## Background
A builder of small assembly machines needs a motorised lift-and-index unit that moves a pick-and-place arm between stations. It includes two part stations. Machines run two shifts a day indoors, and a stopped unit stops the line. The host's guards enclose the working area, and its cabinet holds the control electronics.

## Goals
- Four stops, 90° apart, turning one way. The arm rises 15 mm before each turn and comes down after it.
- Carry 2.9 kg at 60 cycles a minute and 6.2 kg at 20, arm and mount included, with the mass as far out as the stations.
- At 60 cycles a minute, stand still at the bottom for at least 0.15 s.
- Keep its stop with the power off.
- Bear 31 N m about the output axis at a stop, and 190 N sideways 140 mm above the host's face.
- Report a part at each station, and the arm at rest.
- Let no oil reach the parts.

## Constraints
- 50 units a year, at about €5,000 each.
- At most 350 × 250 × 510 mm with the arm mount raised, and 30 kg. Below the host's face it hangs between rails 120 mm to each side of the output axis.
- Host face: four M10 at 268 × 153 mm, two 6 mm dowels 153 mm apart on lugs inside the right-hand rail, 82 mm from the output axis.
- Arm: 54 mm centring bore, two M5 and two 4 mm pins on a 70 mm circle.
- Stations: 167 mm from the output axis, a quarter turn apart; parts rest 165 mm above the host's face. Each part has a 6.2 mm hole between two 3.2 mm holes 14 mm apart.
- A 12 mm tooling socket, 100 mm in front of the output axis.
- Supply: 200 V and 24 V; at most 120 W for motion.
- The maker has general machining, cylindrical grinding and sheet-metal work, and suppliers of castings, forgings, mouldings, gears, heat treatment and coatings.

---

## What one second has to hold

At 60 cycles a minute, rise, turn, fall and rest share one second. I give the lift 75° of a driving turn each way and the index 150°. That leaves 60°, or 0.167 s, at rest. A modified-sine law peaks at 1.76 times the mean speed:

- Index: 90° / 0.417 s × 1.76 = 380°/s.
- Lift: 15 mm / 0.208 s × 1.76 = 127 mm/s, with a peak acceleration of 1.9 m/s². The load is 2.9 × (9.8 + 1.9) = 34 N. The slow 6.2 kg load weighs more, at 61 N.
- Inertia with the whole payload at the stations: 2.9 × 0.167² = 0.081 kg m².

## One shaft for both motions

| Choice | Option | Verdict |
|---|---|---|
| Drive | Two servo axes | Needs two drives, and brakes to hold 31 N m without power |
| | **One shaft with two cams** | Fixes the sequence in steel and locks at each stop |
| Index | Four-slot Geneva wheel | Turns in 90° of the driver and peaks at 2.41 × 360 = 870°/s |
| | **Globoidal cam** | Peaks at 380°/s, and its play can be adjusted |
| Motor | In line with the input | From the cover's face: 61 + 128 = 189 mm, past the rail at 120 mm |
| | **Folded below, with a belt** | The guard ends at 109 mm |
| Cam flanks | Case hardened, then profile ground | Needs a special grinder; the quench distorts the cam |
| | **Milled from 450 HB steel** | No special grinder and no quench; softer flanks |

One motor and hard-milled cams are the choices that the €5,000 aim decides.

## Index: holding 31 N m on one roller

The input crosses the output at 63 mm. Eight followers, 12 mm in diameter, stand round the turret, and each stop passes two of them. At rest two followers straddle a straight part of the rib, so load on the arm cannot turn the input.

At 28 mm radius, 31 N m puts 1,107 N on one follower. Its 7 mm stud sees about 170 MPa in bending (1,107 N × 5.25 mm / 33.7 mm³). With 6.5 mm of contact, the flank sees about 1,020 MPa. Wear life is therefore a test item.

The turret runs in two 40 × 52 × 7 mm angular contact bearings, 85 mm apart. The lower one takes 1,107 × 127.5 / 85 = 1,660 N, plus up to 190 × 98.5 / 85 = 220 N from the side load, to be checked against its rating.

The tracks are 0.04 mm wider than the rollers. The input bearings sit in collars with 0.5 mm eccentricity, which bring the tapered rib up to 0.26 mm closer to the turret and take up that play.

## Lift: a cranked lever under a spline

A face groove in the second cam moves a roller 44 mm from the lever's pivot. The tip, at 107 mm, lifts the output, so the groove only has to move its roller about 6 mm. The tip roller runs between two flanges on the output, which can turn while it is held up.

The output is a 20 mm ball spline in two nuts. Raised, the 190 N load acts 95 mm above the upper nut: 18 N m, or 32 MPa on the 18 mm core between the ball grooves. Two pressed keys tie the nuts to the turret, because the index torque reverses every cycle. If they share 31 N m, each sees about 37 MPa on its flank in the nut.

The hub is clamped by a keyless bush rated at 110 N m. The arm can thus be laid on the station pins during the dwell and then locked at exactly that angle.

## Motor and belt

Unit friction is estimated at 7 N m. Accelerating the arm adds 0.081 × 5.46 × 1.571² / (0.417³ × 6.28) = 2.4 N m, which makes 9.4 N m. A bought 120 W gear motor at 50:1 gives 17 N m at 60 rpm, and 25 N m at peak.

Equal 22-tooth pulleys of 8 mm pitch have a radius of 28 mm. The peak pulls 25 / 0.028 = 890 N; the aramid-cord belt bears 1,400 N. Set to 220 N a run, it loads the gearhead shaft with 440 N of the 600 N allowed, but only up to 2 × 220 × 0.028 = 12.3 N m; the peak's 890 N would overload that shaft. The motor plate slides on slots, guided by a key, so it stays square while the belt is tensioned.

## Pieces and how they are made

| Pieces | Material | Process |
|---|---|---|
| Housing, side cover | cast iron | sand cast, milled, painted |
| Index cam, lift cam | wear steel 450 HB | turned, bore ground, milled hard, polished |
| Input shaft, turret, gland | 42CrMo4 | turned from heat-treated bar, ground |
| Neck, neck cap, eccentric collars, preload rings, turret nut, bearing and cone spacers | C45 | turned; neck seats and spacers ground |
| Lever, spline keys | C45 | milled; key flanks ground |
| Lift collar | 16MnCr5 | turned, case hardened, ground |
| Pivot pin | 100Cr6 | turned, through hardened, ground |
| Timing disc, hand sleeve | C45 | turned, milled |
| Detector spacers | S235 | turned |
| Hub, station posts, centre post, nest and guide pins | stainless 304 | turned; station posts also milled |
| Station caps | acetal | turned |
| Plate, motor base | 6061 | milled; motor base painted |
| Motor plate, detector strips | S235 | laser-cut; motor plate then milled |
| Sensor brackets | S355 | laser-cut, bent, zinc plated |
| Belt guard, sensor plate | DC01 | laser-cut; guard folded and painted |
| Rating plate | aluminium 5052 | laser-cut |

A solid block for the housing would weigh 0.92 × 1.78 × 1.42 dm × 7.2 = 16.7 kg, much of it turned to chips. Fifty a year carry a pattern and a core box. Casting asks for 1° of draft and 2 mm of stock, with machined bands where something bolts on. In each casting the bearing seat, dowel holes and pivot seat are finished in one set-up, which keeps the input bearings in line. The index cam's tracks have 3 mm floor fillets to suit a 6 mm ball cutter.

## Oil below, grease above, cables outside

Oil stands at the input axis and serves the cams, rollers and lever. The turret bearings are sealed for life. The spline stands above the oil and is greased through a nipple inside the open hub. O-rings, shaft seals, a rod seal and liquid gasket under the cover close the unit.

A notched disc on the free input end opens a slot sensor during the dwell. One station has a flat fibre head, the other a threaded one. No cable crosses a moving joint. The two posts have 12 and 10 mm spigots, so they cannot change places.

## Building and servicing it

1. Build the turret into the neck, with the output shaft and lift collar.
2. Fit the detector-side collar. Lay the housing with its open face up, lower the camshaft into it, then slide in the neck group from the side.
3. With the open face still up, fit the lever, with both rollers in plain view. Close the cover.
4. Fit the second collar. Set bearing preload and cam play, then lock the rings.
5. Add the motor base, drive, belt, guard and detector.
6. Fit the plate, hub and posts.

A sleeve on the input's free end takes a spanner for turning the cams by hand. The guard comes off sideways, so the unit is lifted out from between the rails before the belt is changed.

## Check against the brief

| Target | Verdict |
|---|---|
| Four stops, 15 mm lift | Met by the cam laws |
| 2.9 kg at 60, 6.2 kg at 20 cycles a minute | Drive needs about 9.4 of the 12.3 N m that the belt's setting allows; friction to be tested |
| 0.15 s at rest | Met: 0.167 s |
| Stop kept without power | Met: the rib is straight there |
| 31 N m; 190 N | To be tested: flank wear, bearing and spline ratings |
| Signals | Arm at rest: met by the dwell sensor. Parts: two fibre heads, to be tested on the parts |
| No oil on parts | To be tested |
| Two shifts a day | Not shown: lives of cams, rollers, bearings, spline and belt to be worked out |
| 350 × 250 × 510 mm | Met: about 307 × 224 × 458 with fibres, raised |
| Between the rails | Met: 109 mm at most |
| 30 kg | 24.9 kg specified; to be weighed |
| 200 V and 24 V; 120 W | Voltages met: 200 V motor, 24 V sensor; the motor's driver must also feed its Hall sensors 5 V. Power to be tested: motor rated at 120 W; about 9.4 × 6.28 = 59 W peak at the gear shaft, before losses |
| Host, arm, part and socket interfaces | Met in nominal size, with parts at 15 + 141 + 9 = 165 mm; the fits of the arm's spigot, the host's dowels and the socket are still to be set |
| 50 a year, €5,000 | Not costed; served by one motor, hard-milled cams and bought drive parts |

Trade-offs, of which overload and guarding stay open:

- There is no overload clutch. A blocked lift at 25 N m could see 25 / 0.0202 = 1,240 N at mid-stroke, and more near its ends, so the driver must limit torque. Near the ends that is not enough: lever, studs and groove must be worked out for a jam there, or a breakaway arm mount that limits the force added, before release. A clutch on the input would only limit torque too.
- At 17 N m the belt's slack run would go loose (607 / 2 = 304 N, against 220 N set). The torque limit must therefore be 12.3 N m, which the buyer, whose cabinet holds the driver, has yet to confirm.
- Roller clearance leaves 0.14 mm of lift play at the hub.
- The collars can close the index play only as far as the rib's tightest place allows.
- The gap under the hub opens from 8 to 23 mm, and the timing disc is bare. Both rely on the host's guard; the buyer must say whether it reaches the disc, below the host's face. If not, the disc needs a cover.

design.py (build123d, millimetres) builds the pieces and their assembly, and ends with product, the parts list, where each made piece names the folder of its shop programs. Its other words: bodies: what moves as one, the first standing still; joins: how the copies of a body hold; joints: a tree, each at 0 in the pose drawn; couples: gears, screws, belts and cables; followers: pushed along until they touch; cables: drawn only; order: each copy with the way it comes from, and how far; show: about six seconds of the product at work; stands: false if it is held, hung or bolted down; mounted: what a wall, door or bench holds; pushed: stays until it is moved on; part_of: the larger machine; yearly: how many are made in a year; spec: the ratings, loads, sizes and flows of such a product; drives: what moves each axis; tools: tool points with their payload; tolerances: datums, sizes and fits that matter, by piece. Part 1 of 3:

FILE: design.py
"""Four-stop cam indexer with 15 mm lift, belt-driven by a brushless gear motor, under a plate with two part stations.

The output axis is z. The input shaft runs along x: belt and side cover at -x, timing detector at +x.
"""

from functools import cache
from math import asin, atan, cos, degrees, hypot, pi, radians, sin, sqrt, tan

from build123d import *


# ---- Motion
CENTRES = 63  # input axis to output axis
STOPS = 4
LIFT = 15
INDEX_ANGLE, LIFT_ANGLE = 150, 75  # degrees of the input for one index, and for one rise or fall
INDEX_START = 180 - INDEX_ANGLE / 2  # as drawn, the input stands in the middle of the dwell
INDEX_END = INDEX_START + INDEX_ANGLE

# ---- Threads: pitch; cap screw head and key; clearance hole
PITCH = {2: 0.4, 2.5: 0.45, 3: 0.5, 4: 0.7, 5: 0.8, 6: 1, 8: 1.25}
HEAD = {2: (3.8, 1.5), 2.5: (4.5, 2), 3: (5.5, 2.5), 4: (7, 3), 5: (8.5, 4), 6: (10, 5), 8: (13, 6)}  # ISO 4762
CLEAR = {2: 2.4, 2.5: 2.9, 3: 3.4, 4: 4.5, 5: 5.5, 6: 6.6, 8: 9, 10: 11}
WASHER = {4: (4.3, 9, 0.8), 6: (6.4, 12, 1.6), 8: (8.4, 16, 1.6)}  # ISO 7089
SPRING_WASHER = {4: (4.1, 7.6, 0.9), 6: (6.1, 11.8, 1.6), 8: (8.1, 14.8, 2)}  # DIN 127 B
FINE = 1  # pitch of all ring nuts
RELIEF_W = 2  # thread reliefs
EDGE, LEAD_IN = 0.3, 0.8  # chamfers
ROOT_R = 0.5  # inside corners of hardened pieces
DRILL_POINT = 140
PRESS = 0.02  # interference of pins and bushes

# ---- Heights
MOTOR_Z, GEAR_OFFSET, BELT_CENTRES = 53, 18, 140
GEAR_Z = MOTOR_Z + GEAR_OFFSET
AXIS_Z = GEAR_Z + BELT_CENTRES  # the input axis; the heights of the cam unit count from here

# ---- Housing
HOUSING_X, HOUSING_Z = 46, 71  # half width, half height
HOUSING_FRONT, HOUSING_BACK = -130, 48
HOUSING_MID, HOUSING_L = (HOUSING_FRONT + HOUSING_BACK) / 2, HOUSING_BACK - HOUSING_FRONT
BAND_H, FIELD_DROP, SIDE_DROP = 30.5, 2, 3  # machined bands, and how far the cast faces lie behind them
BAND_Z = HOUSING_Z - 15.5  # holes in the bands
TOP_RECESS = (-104, -48, 2)  # from y, to y, depth
DRAFT, STOCK, CAST_R = 1, 2, 2  # of both castings
CAVITY_X, CAVITY_R, CAVITY_FLOOR_R = 35, 6, 3
CAVITY = [(28, -54), (28, -33), (36, -25), (36, 25), (28, 33), (28, 54),
          (-110, 54), (-110, 33), (-120, 23), (-120, -42), (-108, -54)]  # y, z
BOSS_D, INNER_BOSS_D, INNER_BOSS_X = 82, 70, 23
MOUNT_HOLES = [(x, HOUSING_MID + y) for x in (-38, 38) for y in (-81, 81)]  # M8, top and bottom
MOUNT_DEPTH = 16
BACK_HOLES, BACK_DEPTH = [(x, z) for x in (-29, 29) for z in (-BAND_Z, BAND_Z)], 10  # M6
GAUGE_D, GAUGE_L, GAUGE_PORT = 20, 6, 14
PLUG_D, PLUG_PITCH, PLUG_L, PLUG_CORE = 13.157, 1.337, 10, 11.8  # Rc1/4
PLUG_TAPPED, PLUG_DRILLED = 13, 38  # the drain runs on under the lever's lug
NECK_BORE_DEPTH = 47
UNIT_DOWEL, UNIT_DOWEL_D, UNIT_DOWEL_L = (15, -115), 6, 16  # clocks the plate, under the centre post's foot
RATING_W, RATING_H, RATING_T = 58, 34, 0.5

# ---- Side cover
COVER_T, COVER_FIELD_T, COVER_BOSS_T, COVER_BOSS_D = 15, 12, 13, 68
COVER_Y, COVER_Z = HOUSING_L / 2 - FIELD_DROP, HOUSING_Z - 4  # half sizes
COVER_PAD = [(58, 26), (58, 43), (41, 43)]  # inner corners of the L-shaped pads, from the middle
COVER_X = -HOUSING_X - COVER_T
CORNERS = [(1, 1), (1, -1), (-1, 1), (-1, -1)]
# the pivot pin takes the place of the eighth screw
COVER_SCREWS = [(HOUSING_MID + a * 54, b * 60) for a, b in CORNERS] + [(HOUSING_MID + a * 76, b * 39) for a, b in CORNERS[:3]]
COVER_DOWELS = [(HOUSING_MID + a * 74, -a * 49) for a in (1, -1)]
COVER_HOLES, COVER_HOLE_DEPTH = [(HOUSING_MID + a * 69.5, b * 57.5) for a, b in CORNERS], 8  # M5
COVER_SINK_D, COVER_SINK, COVER_SCREW_L, COVER_THREAD = 11, 7, 16, 9.5
DOWEL_D, DOWEL_L, DOWEL_DEPTH = 5, 20, 8
DOWEL_SEAT, UNIT_DOWEL_SEAT = DOWEL_D - PRESS / 2, UNIT_DOWEL_D - PRESS / 2  # a light press, as iron cracks

# ---- Input bearings: taper roller 30203 in eccentric collars
TAPER_D, TAPER_OD, TAPER_T, TAPER_B, TAPER_C = 17, 40, 13.25, 12, 11
ECCENTRIC = 0.5
COLLAR_D, COLLAR_L, COLLAR_FLANGE_D, COLLAR_FLANGE_T, COLLAR_NOSE = 50, 13, 66, 4, 11
COLLAR_PCD, COLLAR_SLOT_ANGLE, COLLAR_SCREW_L, COLLAR_THREAD = 58, 64, 10, 7.5  # the slots set the centres by +-0.26
COLLAR_SINK_D, COLLAR_SINK, COLLAR_BORE_DEPTH = 68, 10, COLLAR_L + 2
COLLAR_SEAT_END = 6.5  # the cup's seat runs on this far, for the ring's O-ring
COLLAR_END = COLLAR_FLANGE_T + COLLAR_NOSE
COLLAR_X = (-HOUSING_X - COVER_BOSS_T, HOUSING_X - COLLAR_SINK)  # flange seats: cover side, detector side
CONE_BACK = 0.5 - COLLAR_L  # from the flange seat
CUP_BACK = CONE_BACK + TAPER_T
CORD, GROOVE_W, GROOVE_DEPTH = 2, 2.7, 1.55  # O-rings
COLLAR_RING_Z = -5.5
RING_D, RING_L, RING_BORE, RING_HOLE_R = 44, COLLAR_END - CUP_BACK, 27, 18.3
RING_LOCK_D, RING_LOCK_L, RING_LOCK_Z = 3, 3, COLLAR_END - 3  # a set screw, clear of the housing, locks each ring
RING_GROOVE_Z = 2.6
SPANNER_HOLE, SPANNER_DEPTH = 3, 4
INPUT_D, INPUT_SEAL_OD, SEAL_W = 16, 30, 7

# ---- Followers and cams
FOLLOWERS = 8
ROLLER_D, ROLLER_W, ROLLER_BASE, STUD_D, STUD_L = 12, 8, 1, 7, 9
STUD_SEAT = STUD_D - PRESS  # reamed, for the plain ground stud
STUD_SCREW_D, STUD_SCREW_L, STUD_SCREW_R = 4, 5, 18  # a set screw from below locks each stud in the turret
# Every track is this much wider than its roller. At the index rib the eccentric collars close that, in the dwell and in the move.
ROLLER_PLAY = 0.04
FLANK = (ROLLER_D + ROLLER_PLAY) / 2
# Toward the cam's ends each flank falls away, between these angles from the line of centres, so that a roller runs on without a knock.
RIB_LEAD_IN, RIB_RAMP = 0.3, (23, 32)
TURRET_FLAT = 23  # radius at which the followers seat
ROLLER_R = TURRET_FLAT + ROLLER_BASE + ROLLER_W / 2
CREST_R, TRACK_TOP, TRACK_FLOOR, TRACK_FILLET = 25, 21, 34.5, 3  # from the output axis
CAM_SPAN = 30  # the globoid reaches this many degrees to each side of the line of centres
CAM_X, CAM_BORE = 19, 25
LIFT_CAM_D, LIFT_CAM_BACK_D, LIFT_CAM_RIM_X, LIFT_CAM_X, LIFT_GROOVE, GROOVE_LEAD_IN = 87, 68, -28, -34.5, 8.5, 0.5
# Keys DIN 6885: width, height, length, depth in the shaft
CAM_KEY, INPUT_KEY, GEAR_KEY = (8, 7, 50, 4), (5, 5, 25, 3), (6, 6, 25, 3.5)
KEY_ROOM = 0.3
CAM_KEY_X = -7.5
CAM_NUT_D, CAM_NUT_OD, CAM_NUT_T = 22, 32, 6

# ---- Input shaft
INPUT_ENDS = (-103, 84)
CONE_X = (COLLAR_X[0] - CONE_BACK, COLLAR_X[1] + CONE_BACK)
INPUT_FLAT_X, INPUT_FLAT = 64, 7
CONE_SEAT = TAPER_D + 0.015  # m6
CONE_SPACER_D, CONE_SPACER_L = 24, 4  # backs the belt-side cone, once the cam nut is on; a 30203 asks for a shoulder of 23
CAM_THREAD = (CONE_X[0] + CONE_SPACER_L, -36)
INPUT_STEPS = [(INPUT_D, CONE_X[0] - 14.5, LEAD_IN), (CONE_SEAT, CAM_THREAD[0], 0.5), (CAM_NUT_D, CAM_THREAD[1], 0.7),
               (CAM_NUT_D - 1.6, -34, 0), (CAM_BORE, CAM_X, LEAD_IN), (30, CONE_X[1], EDGE), (CONE_SEAT, CONE_X[1] + 14.5, 0.5),
               (INPUT_D, INPUT_ENDS[1], LEAD_IN)]
CENTRE_HOLE = 4

# ---- Lift lever
PIVOT_Y, PIVOT_Z = -107, -33
LEVER_L, LEVER_MID, LEVER_H, LEVER_T = -PIVOT_Y, (44, 2.5), 20, 9.5
LEVER_HUB_L, LEVER_TIP_FACE, LEVER_TIP_BACK = 15, 24, 12  # from the lever's back
LEVER_CRANK = (85, 97)  # the back leaves its plane between these distances from the pivot
LEVER_CRANK_R = 6
SHIM_T, SHIM_OD = 1, 18
LEVER_X = -HOUSING_X + SHIM_T
# The pivot pin stands in a lug of the housing, so that the lever goes in with the box open. The cover then slides over its end.
PIN_D, PIN_L, PIN_SEAT_DEPTH, PIN_DEPTH = 10, 42, 14, 12.5  # its seats' depths in the lug and in the cover
PIN_COVER_D = PIN_D + 0.03
LEVER_END_PLAY, LUG_R, LUG_FACE_D = 0.2, 9, 22
LUG_X = LEVER_X + LEVER_HUB_L + SHIM_T + LEVER_END_PLAY
PIN_X = -HOUSING_X - PIN_DEPTH + 1
NEEDLE_OD, NEEDLE_L = 14, 12  # HK1012
NEEDLE_SEAT = NEEDLE_OD - 0.035
PIN_SCREW_X, PIN_SCREW_L = 9, 12  # from the cover's inner face
YOKE_Z = -37  # middle of the lift collar's groove, lowered
LEVER_DOWN = asin((YOKE_Z - PIVOT_Z) / LEVER_L)
LEVER_SWING = round(degrees(asin((YOKE_Z + LIFT - PIVOT_Z) / LEVER_L) - LEVER_DOWN), 2)
LEVER_PLAY = round(degrees(ROLLER_PLAY / LEVER_MID[0]), 2)
LIFT_PLAY = round(ROLLER_PLAY * (LEVER_L / LEVER_MID[0] + 1), 2)  # both rollers' play, at the hub
YOKE_D, YOKE_CORE, YOKE_H, YOKE_SEAT_D, YOKE_SEAT_L, YOKE_SINK = 38, 22, 22, 14, 13, 4

# ---- Neck; its heights count from the top of the housing
NECK_D, NECK_H, NECK_TAIL = 60, 70, -32
NECK_FLANGE_D, NECK_FLANGE_T, NECK_PCD = 88, 11, 76
NECK_SPIGOT_D, NECK_SPIGOT_L, NECK_RING_Z = 66, 13, -6
NECK_SINK_D, NECK_SINK, NECK_SCREW_L, NECK_THREAD = 9.5, 5.5, 14, 10
NECK_BORE, CAP_THREAD, CAP_SPIGOT, CAP_H = 49, 55, 7, 16
CAP_SEAL_OD, CAP_LIP_D, CAP_ROOM, CAP_HOLE_R = 47, 42, 6, 26.8
THIN_D, THIN_OD, THIN_B, THIN_SPAN = 40, 52, 7, 85  # sealed angular contact bearings 7808
THIN_Z = (HOUSING_Z + NECK_TAIL, HOUSING_Z + NECK_TAIL + THIN_SPAN)

# ---- Turret and ball spline
TURRET_D, TURRET_FOOT, TURRET_DRUM, TURRET_BORE, SHOULDER_D = 48, -9, 24, 22, 44
TURRET_THREAD, TURRET_TOP = 39, 140
TURRET_NUT_OD, TURRET_NUT_T, TURRET_NUT_SLOT = 47, 7, (5, 1.5, 3.5)
OUTPUT_D, OUTPUT_TOP = 20, 211
SPLINE_OD, SPLINE_L, SPLINE_BALL, SPLINE_ROWS = 30, 50, 3, 4
# The nuts of a size 20 ball spline come with this keyway. The keys are taller than standard, to fill the turret's wall.
SPLINE_KEYWAY, SPLINE_KEY = (4, 4, 26, 2.5), (4, 7, 18, 2.5)
# The index torque reverses, so the keys are ground and pressed into slot and keyway (4 H8). Their ends stand clear
SPLINE_KEY_W, SPLINE_KEY_L = SPLINE_KEY[0] + PRESS, SPLINE_KEY[2] - 0.2
SPLINE_TOP = THIN_Z[1] + THIN_B
SPLINE_Z = (SPLINE_TOP - 1.5 * SPLINE_L, SPLINE_TOP - 0.5 * SPLINE_L)  # middles of the two nuts
GLAND_THREAD, GLAND_D, GLAND_H, GLAND_BORE, GLAND_FLATS = 32, 35, 25.5, 21, 32
GLAND_SHOULDER, GLAND_FLAT_TOP = 10.5, 16
ROD_SEAL_OD, ROD_SEAL_W = 28, 5
# The spline stands above the oil. A nipple in the shaft's top, inside the hub, feeds grease down the shaft and out into each nut.
NIPPLE_D, NIPPLE_THREAD, GREASE_WAY, GREASE_PORT, GREASE_GROOVE = 6, 8, 4, 2, (23, 4)

# ---- Hub
HUB_Z, HUB_D, HUB_H = 376, 55, 67
HUB_FLANGE_D, HUB_FLANGE, HUB_SPIGOT_D, HUB_SPIGOT_H, HUB_LIP_D = 80, (53, 62), 54, 65, 50
HUB_BORE, HUB_FLOOR, HUB_PCD = 42, 20, 70
HUB_PIN_D, HUB_PIN_L, HUB_PIN_DEPTH = 4, 10, 6
# The hub stands on a circlip, which sets its height. The output has no keyway: in the dwell the arm is laid on the nests' pins,
# and the bush is then tightened through the hub's open top.
BUSH_L, BUSH_FLANGE, BUSH_PCD = 20, 6, 33
CLIP_T, CLIP_GROOVE_D, CLIP_GROOVE_W = 1.2, 19, 1.3  # DIN 471, 20 x 1.2
CLIP_LUG, CLIP_B, CLIP_GAP, CLIP_HOLE = 4, 2.6, 3.6, 2
HUB_RECESS_D, HUB_RECESS = 30, 2
CLIP_TOP = HUB_Z + HUB_RECESS

# ---- Plate and posts
PLATE_Z, PLATE_T = AXIS_Z + HOUSING_Z, 15
PLATE_TOP = PLATE_Z + PLATE_T
PLATE_X, PLATE_FRONT, PLATE_SHOULDER, PLATE_BACK, PLATE_NOSE, PLATE_CORNER = 150, -161, 27, 53, 68, 5
PLATE_ROWS = (7, -146)
PLATE_HOLES, PLATE_SINK_D, PLATE_SINK = [(x, y) for x in (-134, 134) for y in PLATE_ROWS], 18, 10  # for M10 cap screws
PLATE_DOWELS, PLATE_DOWEL_D = [(82, y) for y in PLATE_ROWS], 6
PLATE_PILOT_D, MOUNT_SINK_D, MOUNT_SINK = NECK_FLANGE_D + 0.1, 14, 9
# The stations lie one index apart about the output axis, and so do the lines of their guide pins.
STATION_R, STATION_ANGLES = 167, [-90 + way * 180 / STOPS for way in (-1, 1)]
BRACKET_ANGLES = (-45, 30)  # the way each sensor bracket points
STATIONS = [(STATION_R * cos(radians(a)), STATION_R * sin(radians(a)), way) for a, way in zip(STATION_ANGLES, BRACKET_ANGLES)]
NEST_TURNS = [a + 90 - way for a, way in zip(STATION_ANGLES, BRACKET_ANGLES)]  # from the bracket to the line of the pins
POST_D, POST_FOOT_D, POST_FOOT_T, POST_PCD = 20, 40, 9, 30
POST_HEAD_D, POST_HEAD, POST_TOP = 32, (134, 141), 148
POST_FLAT, POST_FLAT_Z, BRACKET_SCREWS, BRACKET_THREAD = 8.5, (80, 131), (98, 111), 9
SPIGOT_D, SPIGOT_L = 12, 4  # under each post
STATION_SPIGOTS = (SPIGOT_D, 10)  # unlike, so that the two station posts can't change places
STATION_CAP_D, STATION_CAP_H, STATION_CAP_PCD, STATION_CAP_THREAD = 33, 9, 26, 5.8
NEST_PIN_D, NEST_PIN_SHANK, NEST_PIN_DEPTH, NEST_PIN_H = 6, 4, 6, 6
GUIDE_PIN_D, GUIDE_PIN_R = 3, 7
CENTRE_Y, CENTRE_D, CENTRE_H, CENTRE_FOOT_D, CENTRE_FOOT_T, CENTRE_PCD = -100, 25, 133, 56, 10, 42
CENTRE_BORE, CENTRE_BORE_DEPTH = 12, 25

# ---- Station sensors; x from the flat of the post, z from the plate
BRACKET_T, BRACKET_R, BRACKET_W = 2, 2, 20
FLAT_BRACKET, PROBE_BRACKET = (88, 129, 47), (85, 127, 31)  # lower end, top, reach
FLAT_HEAD, FLAT_HEAD_X, FLAT_HEAD_Y, FLAT_HEAD_SCREWS = (30, 13, 4), 31, 3, (34, 41)
PROBE_X, PROBE_D, PROBE_NUT = 20.5, 4, (7, 2.4)
FIBRE_D, SLEEVE_D = 2.2, 3.6
TIE_W, TIE_T, TIE_Z = 3, 1, (70, 59)

# ---- Motor mount and belt
BASE_T, BASE_CORNER, BASE_CHAMFER, BASE_THREAD = 30, 11, 3, 20
BASE_Z = AXIS_Z - HOUSING_Z - BASE_T
MOTOR_PLATE_W, MOTOR_PLATE_H, MOTOR_PLATE_T = 100, 155, 9
MOTOR_PLATE_X = COVER_X - MOTOR_PLATE_T
SLOT_Y, SLOT_Z, SLOT_SCREWS = 42, (102, 144), (BASE_Z + 6, BASE_Z + BASE_T - 6)
# A key in the base's edge runs in a groove of the motor plate, and keeps plate and guard square while the belt is tensioned.
GUIDE_KEY = GEAR_KEY
GUIDE_GROOVE_W, GUIDE_GROOVE = GUIDE_KEY[0] + 0.05, GUIDE_KEY[1] - GUIDE_KEY[3] + KEY_ROOM
MOTOR_W, MOTOR_PCD = 90, 104
GEARHEAD_L, BACK_PLATE_L, MOTOR_SEAT_L, MOTOR_FLANGE_L, MOTOR_BODY_L, MOTOR_COVER_L = 38, 8, 10, 18, 44, 20
MOTOR_COVER_SCREWS, MOTOR_COVER_SINK = [(x, 10) for x in (-39, 39)], (7, 2)
GEAR_BOSS_D, GEAR_BOSS_L, GEAR_SHAFT_D, GEAR_SHAFT_L = 40, 5, 18, 42
MOTOR_PILOT_D = GEAR_BOSS_D + 0.2
# High-torque 8M belt with aramid cords: it bears 1400 N, and the drive's peak asks 890. The cams take 9.4 N m at full payload;
# set to 220 N a run, the belt then pulls 440 N on the gearhead's shaft, which may bear 600 N there.
BELT_PITCH, BELT_W, BELT_X, PULLEY_TEETH = 8, 20, -86, 22
PULLEY_FLANGE_D, PULLEY_FLANGE_T, PULLEY_FACE = 60, 1.5, 22  # only the motor's pulley has flanges
KEY_X = -89
GUARD_W, GUARD_Z, GUARD_X, GUARD_EDGE_X, GUARD_T, GUARD_R = 66, (30, 255), -109, -64, 1.5, 1.5
GUARD_TAB_Y, GUARD_TAB_Z, GUARD_SCREW_Y, GUARD_SCREW_Z = 48, (33, 75), 41.5, (39, 68)
GUARD_TAB_R = 3
GUARD_STEP_Z = MOTOR_PLATE_H + 4  # above the motor plate the sides reach nearer to the cover

# ---- Timing detector; y and z from the input axis
STRIP_Y, STRIP_W, STRIP_T, STRIP_SCREWS, STRIP_THREAD = -45, 18, 5, (-56, 56), 8.5
SPACER_D, SPACER_L, SPACER_Z = 15, 8, (-29, 29)
STRIP_SPAN = STRIP_SCREWS[1] - SPACER_Z[1]
SENSOR_PLATE_T, SENSOR_PLATE_H, SENSOR_PLATE_Y = 3, 78, (-55, -22)
SENSOR_X = HOUSING_X + STRIP_T + SPACER_L + SENSOR_PLATE_T
SENSOR_SCREWS = [(-33, z) for z in (-9.5, 9.5)]
DISC_X, DISC_D, DISC_T, DISC_HUB_D, DISC_L, DISC_NOTCH_R, DISC_NOTCH_ANGLE = 66, 50, 1.5, 26, 9, 18, 60
SLEEVE_OD, SLEEVE_L, SLEEVE_FLATS, SLEEVE_FLAT_L, SLEEVE_SCREW_Z = 22, 20, 17, 9, 4.5
DISC_SCREW_Z = 5.2
SLEEVE_SCREW_X = DISC_X + DISC_L + SLEEVE_SCREW_Z
# The sleeve's screw stands in a hole of the shaft, and so carries a spanner's torque.
SLEEVE_PIT_D, SLEEVE_PIT = 4.2, 1.8

UP, DOWN = (Align.CENTER, Align.CENTER, Align.MIN), (Align.CENTER, Align.CENTER, Align.MAX)


# ======== Features that many pieces share

def polar(r, angle):
    return r * cos(radians(angle)), r * sin(radians(angle))


def circle_of(diameter, count, start=0):
    return [polar(diameter / 2, start + 360 * k / count) for k in range(count)]


def stepped(start, steps, bore=False):
    """(radius, z) points of a stepped shaft or bore. Each step is (diameter, where it ends, chamfer on its free edges)."""
    way, points = -1 if bore else 1, []
    for k, (d, end, c) in enumerate(steps):
        for z, other, along in ((start, k - 1, 1), (end, k + 1, -1)):
            rise = way * (d - steps[other][0]) / 2 if 0 <= other < len(steps) else c
            size = min(c, rise)
            corner = [(d / 2 - way * size, z), (d / 2, z + along * size)][::along] if size > 0 else [(d / 2, z)]
            points += [p for p in corner if not points or hypot(p[0] - points[-1][0], p[1] - points[-1][1]) > 1e-6]
        start = end
    return points


def outline(start, outside, inside=()):
    """The half section of a turned piece."""
    skin = stepped(start, outside)
    return skin + (stepped(start, inside, bore=True)[::-1] if inside else [(0, skin[-1][1]), (0, start)])


def blunted(points, corners):
    """The half section with a small slope in each of those square inside corners, given as (diameter, z)."""
    eased = []
    for before, (r, z), after in zip(points[-1:] + points, points, points[1:] + points):
        if any(hypot(2 * r - d, z - height) < 1e-6 for d, height in corners):
            eased += [tuple(Vector(r, z) + (Vector(*p) - Vector(r, z)).normalized() * ROOT_R)[:2] for p in (before, after)]
        else:
            eased.append((r, z))
    return eased


def section(points):
    with BuildSketch(Plane.XZ) as half:
        with BuildLine():
            Polyline(*points, close=True)
        make_face()
    return half.sketch


def tap_drill(d):
    return round(d - PITCH[d] + 0.01, 1) if d > 2.5 else d - PITCH[d]


def tap_drill_depth(d, depth):
    return depth + 3 * PITCH[d]


def hole(d, depth):
    Cylinder(d / 2, depth, align=DOWN, mode=Mode.SUBTRACT)


def broken_hole(d, depth):
    """A hole whose mouth has its edge broken."""
    CounterSinkHole(d / 2, d / 2 + EDGE, depth, 90)


def drilled(d, depth):
    """A blind hole that ends in the drill's point."""
    point = d / 2 / tan(radians(DRILL_POINT / 2))
    add(Solid.revolve(section([(0, 0), (d / 2, 0), (d / 2, -depth), (0, -depth - point)]).face(), 360, Axis.Z), mode=Mode.SUBTRACT)


def tapped(d, depth):
    drilled(tap_drill(d), tap_drill_depth(d, depth))
    hole(d, depth)


def facing(normal, points):
    """Places for holes in a face that looks along normal."""
    return Locations(*[Plane(origin=p, z_dir=normal).location for p in points])


def radial(radius, angle, z=0):
    """A place at that radius whose z looks outward."""
    return Rot(0, 0, angle) * Pos(radius, 0, z) * Rot(0, 90, 0)


def keyway(key, at, radius):
    """A closed keyway along z, on the +x side of a shaft."""
    with BuildSketch(Plane(origin=(radius - key[3], 0, at), x_dir=(0, 0, 1), z_dir=(1, 0, 0))) as slot:
        SlotOverall(key[2], key[0])
    return slot.sketch


def hub_keyway(key, bore):
    """How far from the axis a hub's keyway reaches."""
    return bore / 2 + key[1] - key[3] + KEY_ROOM


# ======== Cam laws

def modified_sine(t):
    """Travel and its rate over a move; t and travel run from 0 to 1."""
    t, k = min(max(t, 0), 1), 1 / (4 + pi)
    if t <= 1 / 8:
        return k * (pi * t - sin(4 * pi * t) / 4), k * pi * (1 - cos(4 * pi * t))
    if t <= 7 / 8:
        return k * (2 + pi * t - 9 / 4 * sin(pi * (1 + 4 * t) / 3)), k * pi * (1 - 3 * cos(pi * (1 + 4 * t) / 3))
    return k * (4 + pi * t - sin(4 * pi * t) / 4), k * pi * (1 - cos(4 * pi * t))


def turret_turn(phi):
    """Degrees that the turret has turned at input angle phi, and its speed as a share of the input's."""
    cycles, rest = divmod(phi, 360)
    travel, rate = modified_sine((rest - INDEX_START) / INDEX_ANGLE)
    return 360 / STOPS * (cycles + travel), 360 / STOPS / INDEX_ANGLE * rate


def track_point(phi, start, s, side):
    """In the index cam's frame: the point at radius s on the axis of the follower that dwells at start degrees,
    that axis, and the normal toward one flank."""
    turn, rate = turret_turn(phi)
    a = radians(start + turn)
    axis, across = Vector(-cos(a), 0, sin(a)), Vector(sin(a), 0, cos(a))
    point = Vector(CENTRES, 0, 0) + axis * s
    normal = (across * point.X - Vector(0, s * rate, 0)).normalized() * side
    return [v.rotate(Axis.Z, phi) for v in (point, axis, normal)]


def flank_offset(phi, start, side):
    """How far that flank lies from the follower's axis: close on the roller, but for the lead-in at the cam's ends."""
    contact = abs(start + turret_turn(phi)[0] + side * degrees(atan(ROLLER_D / 2 / ROLLER_R)))
    eased = min(max((contact - RIB_RAMP[0]) / (RIB_RAMP[1] - RIB_RAMP[0]), 0), 1)
    return FLANK + RIB_LEAD_IN * (1 - cos(pi * eased)) / 2


def track(start):
    """The room that one follower needs: in through one index, round the dwell and out through the next."""
    wires, foot = [], TRACK_FLOOR - TRACK_FILLET
    for phi in range(-round(INDEX_END), round(INDEX_END) + 1, 3):
        edges, tops, toes = [], [], []
        for side in (1, -1):
            half = flank_offset(phi, start, side)
            flank = [track_point(phi, start, TRACK_TOP + (foot - TRACK_TOP) * k / 3, side) for k in range(4)]
            points = [p + n * half for p, _, n in flank]
            point, axis, normal = flank[-1]
            centre = point + normal * (half - TRACK_FILLET)
            corner = [points[-1], centre + (axis + normal).normalized() * TRACK_FILLET, centre + axis * TRACK_FILLET]
            edges.append([Edge.make_spline(points[::side], parameters=[0, 1, 2, 3]),
                          Edge.make_three_point_arc(*corner[::side])][::side])
            tops.append(points[0])
            toes.append(corner[-1])
        wires.append(Wire([*edges[0], Edge.make_line(*toes), *edges[1], Edge.make_line(*tops[::-1])]))
    return Solid.make_loft(wires)


def lift_at(phi):
    risen = modified_sine((phi - INDEX_START + LIFT_ANGLE) / LIFT_ANGLE)[0]
    fallen = modified_sine((phi - INDEX_END) / LIFT_ANGLE)[0]
    return LIFT * (risen - fallen)


def lever_at(phi):
    return degrees(asin((YOKE_Z + lift_at(phi) - PIVOT_Z) / LEVER_L))


def groove_point(phi, offset=0):
    """In the lift cam's frame: the middle roller's centre at input angle phi, or a point offset outward from its path."""
    def centre(angle):
        return (Vector(PIVOT_Y + CENTRES, PIVOT_Z) + Vector(*LEVER_MID).rotate(Axis.Z, lever_at(angle))).rotate(Axis.Z, angle)
    way = (centre(phi + 0.01) - centre(phi - 0.01)).normalized()
    return centre(phi) + Vector(way.Y, -way.X) * offset


def groove_wall(offset):
    rise, fall = [[groove_point(first + LIFT_ANGLE * k / 25, offset) for k in range(26)]
                  for first in (INDEX_START - LIFT_ANGLE, INDEX_END)]
    with BuildSketch() as face:
        with BuildLine():
            Spline(*rise)
            ThreePointArc(rise[-1], groove_point(180, offset), fall[0])
            Spline(*fall)
            ThreePointArc(fall[-1], groove_point(0, offset), rise[0])
        make_face()
    return face.sketch


# ======== Cam unit: castings

def across(x, way=1):
    """A sketch plane square to the input axis, in which (y, z) are the sketch's x and y."""
    return Plane(origin=(x, 0, 0), x_dir=(0, way, 0), z_dir=(way, 0, 0))


def housing_core(stock):
    """The oil room, with the inner boss of the input bearing in its floor and the lever's lug in its lower front corner."""
    lug = (PIVOT_Y + LUG_R, PIVOT_Z + LUG_R)
    beside_lug = [*CAVITY[:-2], (CAVITY[-2][0], lug[1]), lug, (lug[0], CAVITY[-1][1])]
    with BuildPart() as core:
        for corners, floor, radius in ((CAVITY, LUG_X - stock, CAST_R), (beside_lug, CAVITY_X, CAVITY_FLOOR_R)):
            with BuildPart() as room:
                with BuildSketch(across(-HOUSING_X - stock)) as mouth:
                    Polygon(*corners, align=None)
                    for corner in corners:
                        fillet(mouth.vertices().sort_by_distance(corner)[0], LUG_R if corner == lug else CAVITY_R)
                extrude(amount=HOUSING_X + stock + floor, taper=DRAFT)
                fillet(room.faces().sort_by(Axis.X)[-1].edges(), radius)
        with BuildPart(mode=Mode.PRIVATE) as boss:
            Cone(INNER_BOSS_D / 2, BOSS_D / 2, CAVITY_X - INNER_BOSS_X, align=DOWN)
            Cylinder(BOSS_D / 2 + CAVITY_FLOOR_R, 1, align=UP)
            rims = boss.edges().filter_by(GeomType.CIRCLE).filter_by(lambda edge: edge.radius < BOSS_D / 2 + 1)
            fillet(rims, CAVITY_FLOOR_R)
        with Locations(across(CAVITY_X) * Pos(-CENTRES, ECCENTRIC)):
            add(boss.part, mode=Mode.SUBTRACT)
    return core.part


def housing_body(stock):
    """The outside as it leaves the sand, with stock on the bands, the boss and the open face."""
    slope, width = tan(radians(DRAFT)), 2 * HOUSING_X
    rim = stock + (width + stock) * slope
    with BuildPart() as casting:
        with BuildSketch(across(-HOUSING_X - stock)):
            with Locations((HOUSING_MID, 0)):
                Rectangle(2 * (COVER_Y + stock * slope), 2 * COVER_Z)
        extrude(amount=width - SIDE_DROP + stock, taper=DRAFT)
        with BuildSketch(across(-HOUSING_X - stock)):
            ledge = HOUSING_Z - BAND_H - (HOUSING_X + stock) * slope
            with Locations(*[(HOUSING_MID, way * (ledge + HOUSING_Z + rim) / 2) for way in (1, -1)]):
                Rectangle(HOUSING_L + 2 * rim, HOUSING_Z + rim - ledge)
        extrude(amount=width + 2 * stock, taper=DRAFT)
        fillet(casting.edges(Select.NEW).filter_by_position(Axis.X, -HOUSING_X, HOUSING_X), CAST_R)
        with BuildPart(mode=Mode.PRIVATE) as boss:
            Cone(BOSS_D / 2, BOSS_D / 2 - 0.5, SIDE_DROP + stock, align=UP)
            Cylinder(BOSS_D / 2 + 2 * CAST_R, 1, align=DOWN)
            fillet(boss.edges().filter_by(GeomType.CIRCLE).group_by(Axis.Z)[1].sort_by(SortBy.RADIUS)[0], CAST_R + 0.5)
        with Locations(across(HOUSING_X - SIDE_DROP - 0.05) * Pos(-CENTRES, ECCENTRIC)):
            add(boss.part)
    return casting.part


NECK_SCREWS = circle_of(NECK_PCD, 6)
COLLAR_SCREWS = [(y - CENTRES, z + ECCENTRIC) for y, z in circle_of(COLLAR_PCD, 4, 45)]
STRIP_HOLES = [(STRIP_Y - CENTRES, z) for z in STRIP_SCREWS]


@cache
def make_housing():
    """The edges of its machined faces are drawn sharp; the shop breaks them by EDGE."""
    with BuildPart() as housing:
        add(housing_body(STOCK))
        add(housing_core(STOCK), mode=Mode.SUBTRACT)
        with Locations((0, HOUSING_MID, 0)):
            Box(2 * HOUSING_X, HOUSING_L, 2 * HOUSING_Z, mode=Mode.INTERSECT)
        with Locations((0, sum(TOP_RECESS[:2]) / 2, HOUSING_Z)):
            Box(2 * HOUSING_X, TOP_RECESS[1] - TOP_RECESS[0], TOP_RECESS[2], align=DOWN, mode=Mode.SUBTRACT)
        # top and bottom
        with Locations((0, 0, HOUSING_Z)):
            CounterSinkHole(NECK_SPIGOT_D / 2, NECK_SPIGOT_D / 2 + LEAD_IN, NECK_BORE_DEPTH, 90)
        with Locations(*[(x, y, HOUSING_Z) for x, y in NECK_SCREWS]):
            tapped(5, NECK_THREAD)
        with Locations((*UNIT_DOWEL, HOUSING_Z)):
            drilled(UNIT_DOWEL_SEAT, UNIT_DOWEL_L / 2 + 1)
        for way in (1, -1):
            with facing((0, 0, way), [(x, y, way * HOUSING_Z) for x, y in MOUNT_HOLES]):
                tapped(8, MOUNT_DEPTH)
        # open face
        with facing((-1, 0, 0), [(-HOUSING_X, y, z) for y, z in COVER_SCREWS]):
            tapped(6, COVER_THREAD)
        with facing((-1, 0, 0), [(-HOUSING_X, y, z) for y, z in COVER_DOWELS]):
            drilled(DOWEL_SEAT, DOWEL_DEPTH + 1)
        with facing((-1, 0, 0), [(LUG_X, PIVOT_Y, PIVOT_Z)]):
            Cylinder(LUG_FACE_D / 2, 2 * STOCK, align=UP, mode=Mode.SUBTRACT)
            drilled(PIN_D, PIN_SEAT_DEPTH)
        # detector side
        with facing((1, 0, 0), [(HOUSING_X, -CENTRES, ECCENTRIC)]):
            hole(COLLAR_SINK_D, COLLAR_SINK)
        with facing((1, 0, 0), [(COLLAR_X[1], -CENTRES, ECCENTRIC)]):
            CounterSinkHole(COLLAR_D / 2, COLLAR_D / 2 + LEAD_IN, COLLAR_BORE_DEPTH, 90)
        with facing((1, 0, 0), [(COLLAR_X[1], y, z) for y, z in COLLAR_SCREWS]):
            tapped(4, COLLAR_THREAD)
        with facing((1, 0, 0), [(HOUSING_X, y, z) for y, z in STRIP_HOLES]):
            tapped(6, STRIP_THREAD)
        # front and back
        with facing((0, -1, 0), [(0, HOUSING_FRONT, 0)]):
            hole(GAUGE_D, GAUGE_SEAT)
            hole(GAUGE_PORT, 2 * GAUGE_SEAT)
        with facing((0, -1, 0), [(0, HOUSING_FRONT, z) for z in (-BAND_Z, BAND_Z)]):
            drilled(PLUG_CORE, PLUG_DRILLED)
            hole(PLUG_D, PLUG_TAPPED)
        with facing((0, 1, 0), [(x, HOUSING_BACK, z) for x, z in BACK_HOLES]):
            tapped(6, BACK_DEPTH)
    return housing.part


FIELD_MID = FIELD_DROP + HOUSING_X * tan(radians(DRAFT))  # how far the middle of a cast face lies behind its bands
GAUGE_SEAT = 2.5 + GAUGE_L


def cover_casting(stock):
    """The cover as cast, lying on its inner face: the sketch's x is the product's -y. Stock is on that face, the pads and the boss."""
    with BuildPart() as casting:
        with BuildSketch(Plane.XY.offset(-stock)):
            with Locations((-HOUSING_MID, 0)):
                RectangleRounded(2 * COVER_Y, 2 * COVER_Z, 2)
        extrude(amount=COVER_T + 2 * stock, taper=DRAFT)
        with BuildPart(mode=Mode.SUBTRACT):
            with BuildSketch(Plane.XY.offset(COVER_FIELD_T)) as field:
                with Locations((-HOUSING_MID, 0)):
                    Rectangle(2 * COVER_Y + 20, 2 * COVER_PAD[0][1])
                    Rectangle(2 * COVER_PAD[1][0], 2 * COVER_PAD[1][1])
                    Rectangle(2 * COVER_PAD[2][0], 2 * COVER_Z + 20)
                fillet(field.vertices(), 3)
            extrude(amount=COVER_T, taper=-3)
        with Locations((CENTRES, ECCENTRIC, COVER_FIELD_T)):
            Cone(COVER_BOSS_D / 2 + 0.5, COVER_BOSS_D / 2 - stock / 2, COVER_BOSS_T - COVER_FIELD_T + stock, align=UP)
        fillet(casting.edges().filter_by_position(Axis.Z, COVER_FIELD_T, COVER_FIELD_T).filter_by(lambda edge: edge.is_interior),
               CAST_R)
    return casting.part


def on_cover(points, z):
    return Locations(*[(-y, height, z) for y, height in points])


@cache
def make_side_cover():
    """The edges of its joint face, pads and counterbores are drawn sharp; the shop breaks them by EDGE."""
    with BuildPart() as cover:
        add(cover_casting(STOCK))
        Box(4 * HOUSING_L, 4 * HOUSING_Z, COVER_T, align=UP, mode=Mode.INTERSECT)
        with on_cover([(-CENTRES, ECCENTRIC)], COVER_BOSS_T):
            Cylinder(COVER_BOSS_D / 2 + CAST_R, COVER_T, align=UP, mode=Mode.SUBTRACT)
            CounterSinkHole(COLLAR_D / 2, COLLAR_D / 2 + LEAD_IN, COVER_T, 90)
        with on_cover(COLLAR_SCREWS, COVER_BOSS_T):
            tapped(4, COLLAR_THREAD)
        with on_cover(COVER_SCREWS, COVER_T):
            hole(COVER_SINK_D, COVER_SINK)
            hole(CLEAR[6], COVER_T)
        with on_cover(COVER_DOWELS, COVER_T):
            hole(DOWEL_D + PRESS, COVER_T)
        with on_cover(COVER_HOLES, COVER_T):
            tapped(5, COVER_HOLE_DEPTH)
        with facing((0, 0, -1), [(-PIVOT_Y, PIVOT_Z, 0)]):
            CounterSinkHole(PIN_COVER_D / 2, PIN_COVER_D / 2 + EDGE, PIN_DEPTH, 90)
        with facing((1, 0, 0), [(COVER_Y - HOUSING_MID, PIVOT_Z, PIN_SCREW_X)]):
            hole(5, COVER_Y - HOUSING_MID + PIVOT_Y)
    return cover.part


def make_rating_plate():
    with BuildPart() as plate:
        with BuildSketch():
            RectangleRounded(RATING_W, RATING_H, 1.5)
        extrude(amount=RATING_T)
    return plate.part


# ======== Cam unit: input

def ring_groove(d, z):
    return [(d, z - GROOVE_W / 2, 0.2), (d - 2 * GROOVE_DEPTH, z + GROOVE_W / 2, 0)]


def male_relief(d, end):
    return d - 1.6 * FINE, end, 0


def female_relief(d, end):
    return d + 0.4, end, 0


COLLAR_FIT = COLLAR_D - 0.02
COLLAR_OUTSIDE = outline(-COLLAR_L, [(COLLAR_FIT, -COLLAR_L + 2, LEAD_IN), *ring_groove(COLLAR_FIT, COLLAR_RING_Z),
                                     (COLLAR_FIT, 0, 0.2),
                                     (COLLAR_FLANGE_D, COLLAR_FLANGE_T, EDGE), (COLLAR_D, COLLAR_END, 0.5)])
COLLAR_THREAD_START = COLLAR_SEAT_END + RELIEF_W
COLLAR_INSIDE = stepped(-COLLAR_L, [(TAPER_OD, COLLAR_SEAT_END, LEAD_IN), female_relief(RING_D, COLLAR_THREAD_START),
                                    (RING_D, COLLAR_END, EDGE)], bore=True)
COLLAR_HOLES = [(x, y + ECCENTRIC) for x, y in circle_of(COLLAR_PCD, 2)]  # for a pin spanner


@cache
def make_eccentric_collar():
    """Its origin is on the shaft's axis; the outside lies ECCENTRIC toward +y."""
    with BuildPart() as collar:
        with Locations((0, ECCENTRIC)):
            add(Solid.revolve(section(COLLAR_OUTSIDE).face(), 360, Axis.Z))
        revolve(section([(0, -COLLAR_L), *COLLAR_INSIDE, (0, COLLAR_END)]), Axis.Z, mode=Mode.SUBTRACT)
        with BuildSketch(Plane(origin=(0, ECCENTRIC, 0))):
            for k in range(4):
                with BuildLine(mode=Mode.PRIVATE) as path:
                    CenterArc((0, 0), COLLAR_PCD / 2, 45 + 90 * k - COLLAR_SLOT_ANGLE / 2, COLLAR_SLOT_ANGLE)
                SlotArc(path.wire(), CLEAR[4])
        extrude(amount=COLLAR_FLANGE_T, mode=Mode.SUBTRACT)
        with Locations(*[(x, y, COLLAR_FLANGE_T) for x, y in COLLAR_HOLES]):
            hole(SPANNER_HOLE, COLLAR_FLANGE_T)
        with Locations(radial(COLLAR_D / 2 + ECCENTRIC, 90, RING_LOCK_Z)):
            hole(RING_LOCK_D, COLLAR_D / 4)
    return collar.part


RING_FIT, RING_NOSE = TAPER_OD - 0.05, COLLAR_THREAD_START - CUP_BACK
RING_OUTLINE = outline(0, [(RING_FIT, 0.8, EDGE), *ring_groove(RING_FIT, RING_GROOVE_Z), (RING_FIT, RING_NOSE, 0.2),
                           (RING_D, RING_L, 0.7)],
                       [(RING_BORE, RING_L - SEAL_W, EDGE), (INPUT_SEAL_OD, RING_L, 0.5)])
RING_HOLES = circle_of(2 * RING_HOLE_R, 2)


@cache
def make_preload_ring():
    with BuildPart() as ring:
        revolve(section(RING_OUTLINE), Axis.Z)
        with Locations(*[(x, y, RING_L) for x, y in RING_HOLES]):
            drilled(SPANNER_HOLE, SPANNER_DEPTH)
    return ring.part


INPUT_OUTLINE = outline(INPUT_ENDS[0], INPUT_STEPS)


def make_input_shaft():
    with BuildPart() as shaft:
        revolve(section(INPUT_OUTLINE), Axis.Z)
        extrude(keyway(CAM_KEY, CAM_KEY_X, CAM_BORE / 2), amount=CAM_KEY[1], mode=Mode.SUBTRACT)
        extrude(keyway(INPUT_KEY, KEY_X, INPUT_D / 2), amount=INPUT_KEY[1], mode=Mode.SUBTRACT)
        with Locations((INPUT_FLAT, 0, INPUT_FLAT_X)):  # flat for the detector's set screws
            Box(INPUT_D, INPUT_D, 2 * INPUT_D, align=(Align.MIN, Align.CENTER, Align.MIN), mode=Mode.SUBTRACT)
        with Locations(radial(INPUT_FLAT, 0, SLEEVE_SCREW_X)):
            drilled(SLEEVE_PIT_D, SLEEVE_PIT)
        for end, way in zip(INPUT_ENDS, (-1, 1)):
            with facing((0, 0, -way), [(0, 0, end)]):
                Cone(CENTRE_HOLE / 2, 0, CENTRE_HOLE / 2 / tan(radians(30)), align=UP, mode=Mode.SUBTRACT)
    return shaft.part


CONE_SPACER_OUTLINE = outline(0, [(CONE_SPACER_D, CONE_SPACER_L, 0.2)], [(TAPER_D + 0.05, CONE_SPACER_L, EDGE)])


def make_cone_spacer():
    with BuildPart() as spacer:
        revolve(section(CONE_SPACER_OUTLINE), Axis.Z)
    return spacer.part


CAM_BORE_FIT = CAM_BORE + 0.01
CAM_SHOULDER_R = CENTRES - CAM_X / tan(radians(CAM_SPAN))
CAM_TIP = (CENTRES - CREST_R * cos(radians(CAM_SPAN)), CREST_R * sin(radians(CAM_SPAN)))
DWELL_FOLLOWERS = (-180 / FOLLOWERS, 180 / FOLLOWERS)


def cam_keyway():
    with BuildSketch() as slot:
        RectangleRounded(hub_keyway(CAM_KEY, CAM_BORE), CAM_KEY[0], ROOT_R, align=(Align.MIN, Align.CENTER))
    return slot.sketch


@cache
def make_index_cam():
    """Globoidal cam with a right-hand tapered rib."""
    # Both cams are cut from steel that is hard as sold. Their flanks are finish-milled hard and polished, in place of
    # case hardening and cam grinding, so that no quench moves them
    bore = stepped(-CAM_X, [(CAM_BORE_FIT, CAM_X, LEAD_IN)], bore=True)
    with BuildPart() as cam:
        with BuildSketch(Plane.XZ):
            with BuildLine():
                Polyline(CAM_TIP, (CAM_SHOULDER_R, CAM_X), *bore[::-1], (CAM_SHOULDER_R, -CAM_X), (CAM_TIP[0], -CAM_TIP[1]))
                ThreePointArc(CAM_TIP, (CENTRES - CREST_R, 0), (CAM_TIP[0], -CAM_TIP[1]))
            make_face()
        revolve(axis=Axis.Z)
        for start in DWELL_FOLLOWERS:
            add(track(start), mode=Mode.SUBTRACT)
        extrude(cam_keyway(), amount=CAM_X, both=True, mode=Mode.SUBTRACT)
    return cam.part


LIFT_CAM_T = -CAM_X - LIFT_CAM_X
LIFT_CAM_OUTLINE = [(LIFT_CAM_D / 2 - 0.5, 0), (LIFT_CAM_D / 2, 0.5), (LIFT_CAM_D / 2, LIFT_CAM_RIM_X - LIFT_CAM_X),
                    (LIFT_CAM_BACK_D / 2, LIFT_CAM_T),
                    *stepped(0, [(CAM_BORE_FIT, LIFT_CAM_T, LEAD_IN)], bore=True)[::-1]]


def make_lift_cam():
    with BuildPart() as cam:
        revolve(section(LIFT_CAM_OUTLINE), Axis.Z)
        with BuildPart(mode=Mode.SUBTRACT) as groove:
            with BuildSketch():
                add(groove_wall(FLANK))
                add(groove_wall(-FLANK), mode=Mode.SUBTRACT)
            extrude(amount=LIFT_GROOVE, dir=(0, 0, 1))
            fillet(groove.faces().sort_by(Axis.Z)[-1].edges(), ROOT_R)
        island, rim = cam.faces().filter_by(Plane.XY).group_by(Axis.Z)[0].sort_by_distance((0, 0, 0))
        chamfer(island.outer_wire().edges() + rim.inner_wires()[0].edges(), GROOVE_LEAD_IN)
        extrude(cam_keyway(), amount=LIFT_CAM_T, mode=Mode.SUBTRACT)
    return cam.part


# ======== Cam unit: neck, turret and lift

NECK_SEATS = (NECK_TAIL + THIN_B, NECK_TAIL + THIN_SPAN)  # the bearings' shoulders
NECK_FIT = NECK_SPIGOT_D - 0.02
NECK_OUTLINE = outline(NECK_TAIL, [(NECK_D, -NECK_SPIGOT_L, 0.5), (NECK_FIT, -NECK_SPIGOT_L + 2, LEAD_IN),
                                   *ring_groove(NECK_FIT, NECK_RING_Z), (NECK_FIT, 0, 0.2),
                                   (NECK_FLANGE_D, NECK_FLANGE_T, 0.5), (NECK_D, NECK_H, EDGE)],
                       [(THIN_OD, NECK_SEATS[0], 0.5), (NECK_BORE, NECK_SEATS[1], 0.2),
                        (THIN_OD, NECK_H - CAP_SPIGOT - 0.5 - RELIEF_W, 0.5),
                        female_relief(CAP_THREAD, NECK_H - CAP_SPIGOT - 0.5), (CAP_THREAD, NECK_H, EDGE)])
JACK_HOLES = circle_of(NECK_PCD, 6, 30)


def make_neck():
    with BuildPart() as neck:
        revolve(section(NECK_OUTLINE), Axis.Z)
        with Locations(*[(x, y, NECK_FLANGE_T) for x, y in NECK_SCREWS]):
            hole(NECK_SINK_D, NECK_SINK)
            hole(CLEAR[5], NECK_FLANGE_T)
        with Locations(*[(x, y, NECK_FLANGE_T) for x, y in JACK_HOLES]):
            hole(5, NECK_FLANGE_T)
    return neck.part


CAP_OUTLINE = outline(-CAP_SPIGOT,
                      [(CAP_THREAD, -RELIEF_W, 0.6), male_relief(CAP_THREAD, 0), (NECK_D, CAP_H - 2, EDGE), (NECK_D, CAP_H, 1.2)],
                      [(NECK_BORE, CAP_ROOM, EDGE), (CAP_LIP_D, CAP_H - SEAL_W, EDGE), (CAP_SEAL_OD, CAP_H, 0.5)])
CAP_HOLES = circle_of(2 * CAP_HOLE_R - 0.6, 4, 45)


def make_neck_cap():
    with BuildPart() as cap:
        revolve(section(CAP_OUTLINE), Axis.Z)
        with Locations(*[(x, y, CAP_H) for x, y in CAP_HOLES]):
            drilled(SPANNER_HOLE, SPANNER_DEPTH)
    return cap.part


TURRET_OUTLINE = outline(TURRET_FOOT, [(TURRET_D, TURRET_DRUM, 0.5), (SHOULDER_D, THIN_Z[0], 0.2), (THIN_D, SPLINE_TOP - 0.5, 0.5),
                                       male_relief(TURRET_THREAD, SPLINE_TOP - 0.5 + RELIEF_W), (TURRET_THREAD, TURRET_TOP, 0.6)],
                         [(TURRET_BORE, 0, 0.5), (TURRET_BORE, SPLINE_TOP - 2 * SPLINE_L, 0), (SPLINE_OD, SPLINE_TOP - 0.5, 0.5),
                          female_relief(GLAND_THREAD, SPLINE_TOP - 0.5 + RELIEF_W), (GLAND_THREAD, TURRET_TOP, EDGE)])
FOLLOWER_ANGLES = [(k + 0.5) * 360 / FOLLOWERS for k in range(FOLLOWERS)]
STUD_SEAT_L = TURRET_FLAT - TURRET_BORE / 2 + 1
STUD_SCREWS = [polar(STUD_SCREW_R, a) for a in FOLLOWER_ANGLES]

def make_turret():
    with BuildPart() as turret:
        revolve(section(TURRET_OUTLINE), Axis.Z)
        with Locations(*[radial(TURRET_FLAT, a) for a in FOLLOWER_ANGLES]):
            Box(-2 * TURRET_FOOT, 18, 3, align=UP, mode=Mode.SUBTRACT)
            CounterSinkHole(STUD_SEAT / 2, STUD_SEAT / 2 + EDGE, STUD_SEAT_L, 90)
        with facing((0, 0, -1), [(x, y, TURRET_FOOT) for x, y in STUD_SCREWS]):
            hole(STUD_SCREW_D, -TURRET_FOOT)
        for z in SPLINE_Z:  # the keys of the spline nuts go in from outside
            extrude(keyway(SPLINE_KEY, z, SPLINE_OD / 2), amount=THIN_D / 4, mode=Mode.SUBTRACT)
    return turret.part


@cache
def make_spline_key():
    """It is pressed in with its chamfer first, and the bearing spacer covers it."""
    with BuildPart() as key:
        with BuildSketch():
            SlotOverall(SPLINE_KEY_L, SPLINE_KEY_W)
        extrude(amount=SPLINE_KEY[1])
        chamfer(key.edges().group_by(Axis.Z)[0], EDGE)
    return key.part


BEARING_SPACER_OUTLINE = outline(0, [(SHOULDER_D, THIN_SPAN - THIN_B, 0.2)], [(THIN_D + 0.2, THIN_SPAN - THIN_B, 0.2)])


def make_bearing_spacer():
    """Its faces are ground to the neck's shoulders, which sets the bearings' preload."""
    with BuildPart() as spacer:
        revolve(section(BEARING_SPACER_OUTLINE), Axis.Z)
    return spacer.part


TURRET_NUT_OUTLINE = outline(0, [(SHOULDER_D, 1, 0), (TURRET_NUT_OD, TURRET_NUT_T, EDGE)], [(TURRET_THREAD, TURRET_NUT_T, EDGE)])
TURRET_NUT_SLOTS = circle_of(TURRET_NUT_OD + TURRET_NUT_SLOT[0] - 2 * TURRET_NUT_SLOT[1], 4)


def make_turret_nut():
    with BuildPart() as nut:
        revolve(section(TURRET_NUT_OUTLINE), Axis.Z)
        with Locations(*[(x, y, TURRET_NUT_T) for x, y in TURRET_NUT_SLOTS]):  # for a slotted-nut socket
            hole(TURRET_NUT_SLOT[0], TURRET_NUT_SLOT[2])
    return nut.part


GLAND_OUTLINE = outline(0, [(SPLINE_OD - 0.5, 2, EDGE), (GLAND_THREAD, GLAND_SHOULDER - RELIEF_W, 0.6),
                            male_relief(GLAND_THREAD, GLAND_SHOULDER), (GLAND_D, GLAND_H, LEAD_IN)],
                        [(GLAND_BORE, GLAND_H - ROD_SEAL_W, EDGE), (ROD_SEAL_OD, GLAND_H, 0.5)])


def make_gland():
    with BuildPart() as gland:
        revolve(section(GLAND_OUTLINE), Axis.Z)
        with Locations(*[radial(GLAND_FLATS / 2, a, (GLAND_SHOULDER + GLAND_FLAT_TOP - 0.5) / 2) for a in (0, 180)]):
            Box(GLAND_FLAT_TOP - GLAND_SHOULDER + 0.5, GLAND_D, 3, align=UP, mode=Mode.SUBTRACT)
    return gland.part


YOKE_SEAT_FIT, YOKE_FLOOR = YOKE_SEAT_D + 0.01, YOKE_H / 2 - YOKE_SEAT_L - 0.5
YOKE_OUTLINE = outline(-YOKE_H / 2, [(YOKE_D, -FLANK, GROOVE_LEAD_IN), (YOKE_CORE, FLANK, 0), (YOKE_D, YOKE_H / 2, GROOVE_LEAD_IN)],
                       [(COVER_SINK_D, YOKE_SINK - YOKE_H / 2, EDGE), (CLEAR[6], YOKE_FLOOR, 0), (YOKE_SEAT_FIT, YOKE_H / 2, 0.5)])
YOKE_OUTLINE = blunted(YOKE_OUTLINE, [(YOKE_CORE, -FLANK), (YOKE_CORE, FLANK), (YOKE_SEAT_FIT, YOKE_FLOOR),
                                      (COVER_SINK_D, YOKE_SINK - YOKE_H / 2)])


def make_lift_collar():
    with BuildPart() as collar:
        revolve(section(YOKE_OUTLINE), Axis.Z)
    return collar.part


CRANK_FRONT = LEVER_L - LEVER_H / 2 - 6  # the front leaves its plane here, clear of the lift cam
LEVER_PLAN = [(-LEVER_H / 2, 0), (LEVER_CRANK[0], 0), (LEVER_CRANK[1], LEVER_TIP_BACK), (LEVER_L + LEVER_H / 2, LEVER_TIP_BACK),
              (LEVER_L + LEVER_H / 2, LEVER_TIP_FACE),
              (CRANK_FRONT + 6, LEVER_TIP_FACE), (CRANK_FRONT - 2, LEVER_T), (-LEVER_H / 2, LEVER_T)]
LEVER_STUDS = [(*LEVER_MID, LEVER_T), (LEVER_L, 0, LEVER_TIP_FACE)]


def lever_plan():
    with BuildSketch(Plane.XZ) as plan:
        Polygon(*LEVER_PLAN, align=None)
        fillet([v for v in plan.vertices() if LEVER_CRANK[0] - 1 < v.X < LEVER_L and v.Y < LEVER_TIP_FACE - 1], LEVER_CRANK_R)
    return plan.sketch


def lever_side():
    with BuildSketch() as side:
        with Locations((LEVER_L / 2, 0)):
            SlotCenterToCenter(LEVER_L, LEVER_H)
    return side.sketch


def make_lever():
    """The pivot is the z axis, the tip lies along +x, the rollers stand toward +z."""
    with BuildPart() as lever:
        extrude(lever_plan(), amount=LEVER_H / 2, both=True)
        extrude(lever_side(), amount=LEVER_TIP_FACE, mode=Mode.INTERSECT)
        Cylinder(LEVER_H / 2, LEVER_HUB_L, align=UP)
        with Locations((0, 0, LEVER_HUB_L)):
            CounterSinkHole(NEEDLE_SEAT / 2, NEEDLE_OD / 2 + 0.5, LEVER_HUB_L, 90)
        with Locations(*LEVER_STUDS):
            CounterSinkHole(STUD_SEAT / 2, STUD_SEAT / 2 + EDGE, LEVER_TIP_FACE, 90)
    return lever.part


PIN_FIT = PIN_D - 0.01
PIN_OUTLINE = outline(0, [(PIN_FIT, PIN_L, LEAD_IN)])


def make_pivot_pin():
    with BuildPart() as pin:
        revolve(section(PIN_OUTLINE), Axis.Z)
    return pin.part


# ======== Above the plate

HUB_OUTLINE = outline(0, [(HUB_D, HUB_FLANGE[0], 0.5), (HUB_FLANGE_D, HUB_FLANGE[1], 0.5), (HUB_SPIGOT_D, HUB_SPIGOT_H, 0.5),
                          (HUB_LIP_D, HUB_H, 0.5)],
                      [(HUB_RECESS_D, HUB_RECESS, EDGE), (OUTPUT_D + 0.02, HUB_FLOOR, EDGE), (HUB_BORE, HUB_H, LEAD_IN)])
HUB_PINS, HUB_HOLES = circle_of(HUB_PCD, 2, 45), circle_of(HUB_PCD, 2, 135)


def make_hub():
    with BuildPart() as hub:
        revolve(section(HUB_OUTLINE), Axis.Z)
        with Locations(*[(x, y, HUB_FLANGE[1]) for x, y in HUB_HOLES]):
            hole(5, HUB_FLANGE[1] - HUB_FLANGE[0])
        with Locations(*[(x, y, HUB_FLANGE[1]) for x, y in HUB_PINS]):
            drilled(HUB_PIN_D - PRESS, HUB_PIN_DEPTH + 1)
    return hub.part


PLATE_OUTLINE = [(PLATE_X - PLATE_CORNER, PLATE_FRONT), (PLATE_X, PLATE_FRONT + PLATE_CORNER), (PLATE_X, PLATE_SHOULDER),
                 (PLATE_NOSE, PLATE_BACK)]
PLATE_OUTLINE += [(-x, y) for x, y in PLATE_OUTLINE[::-1]]
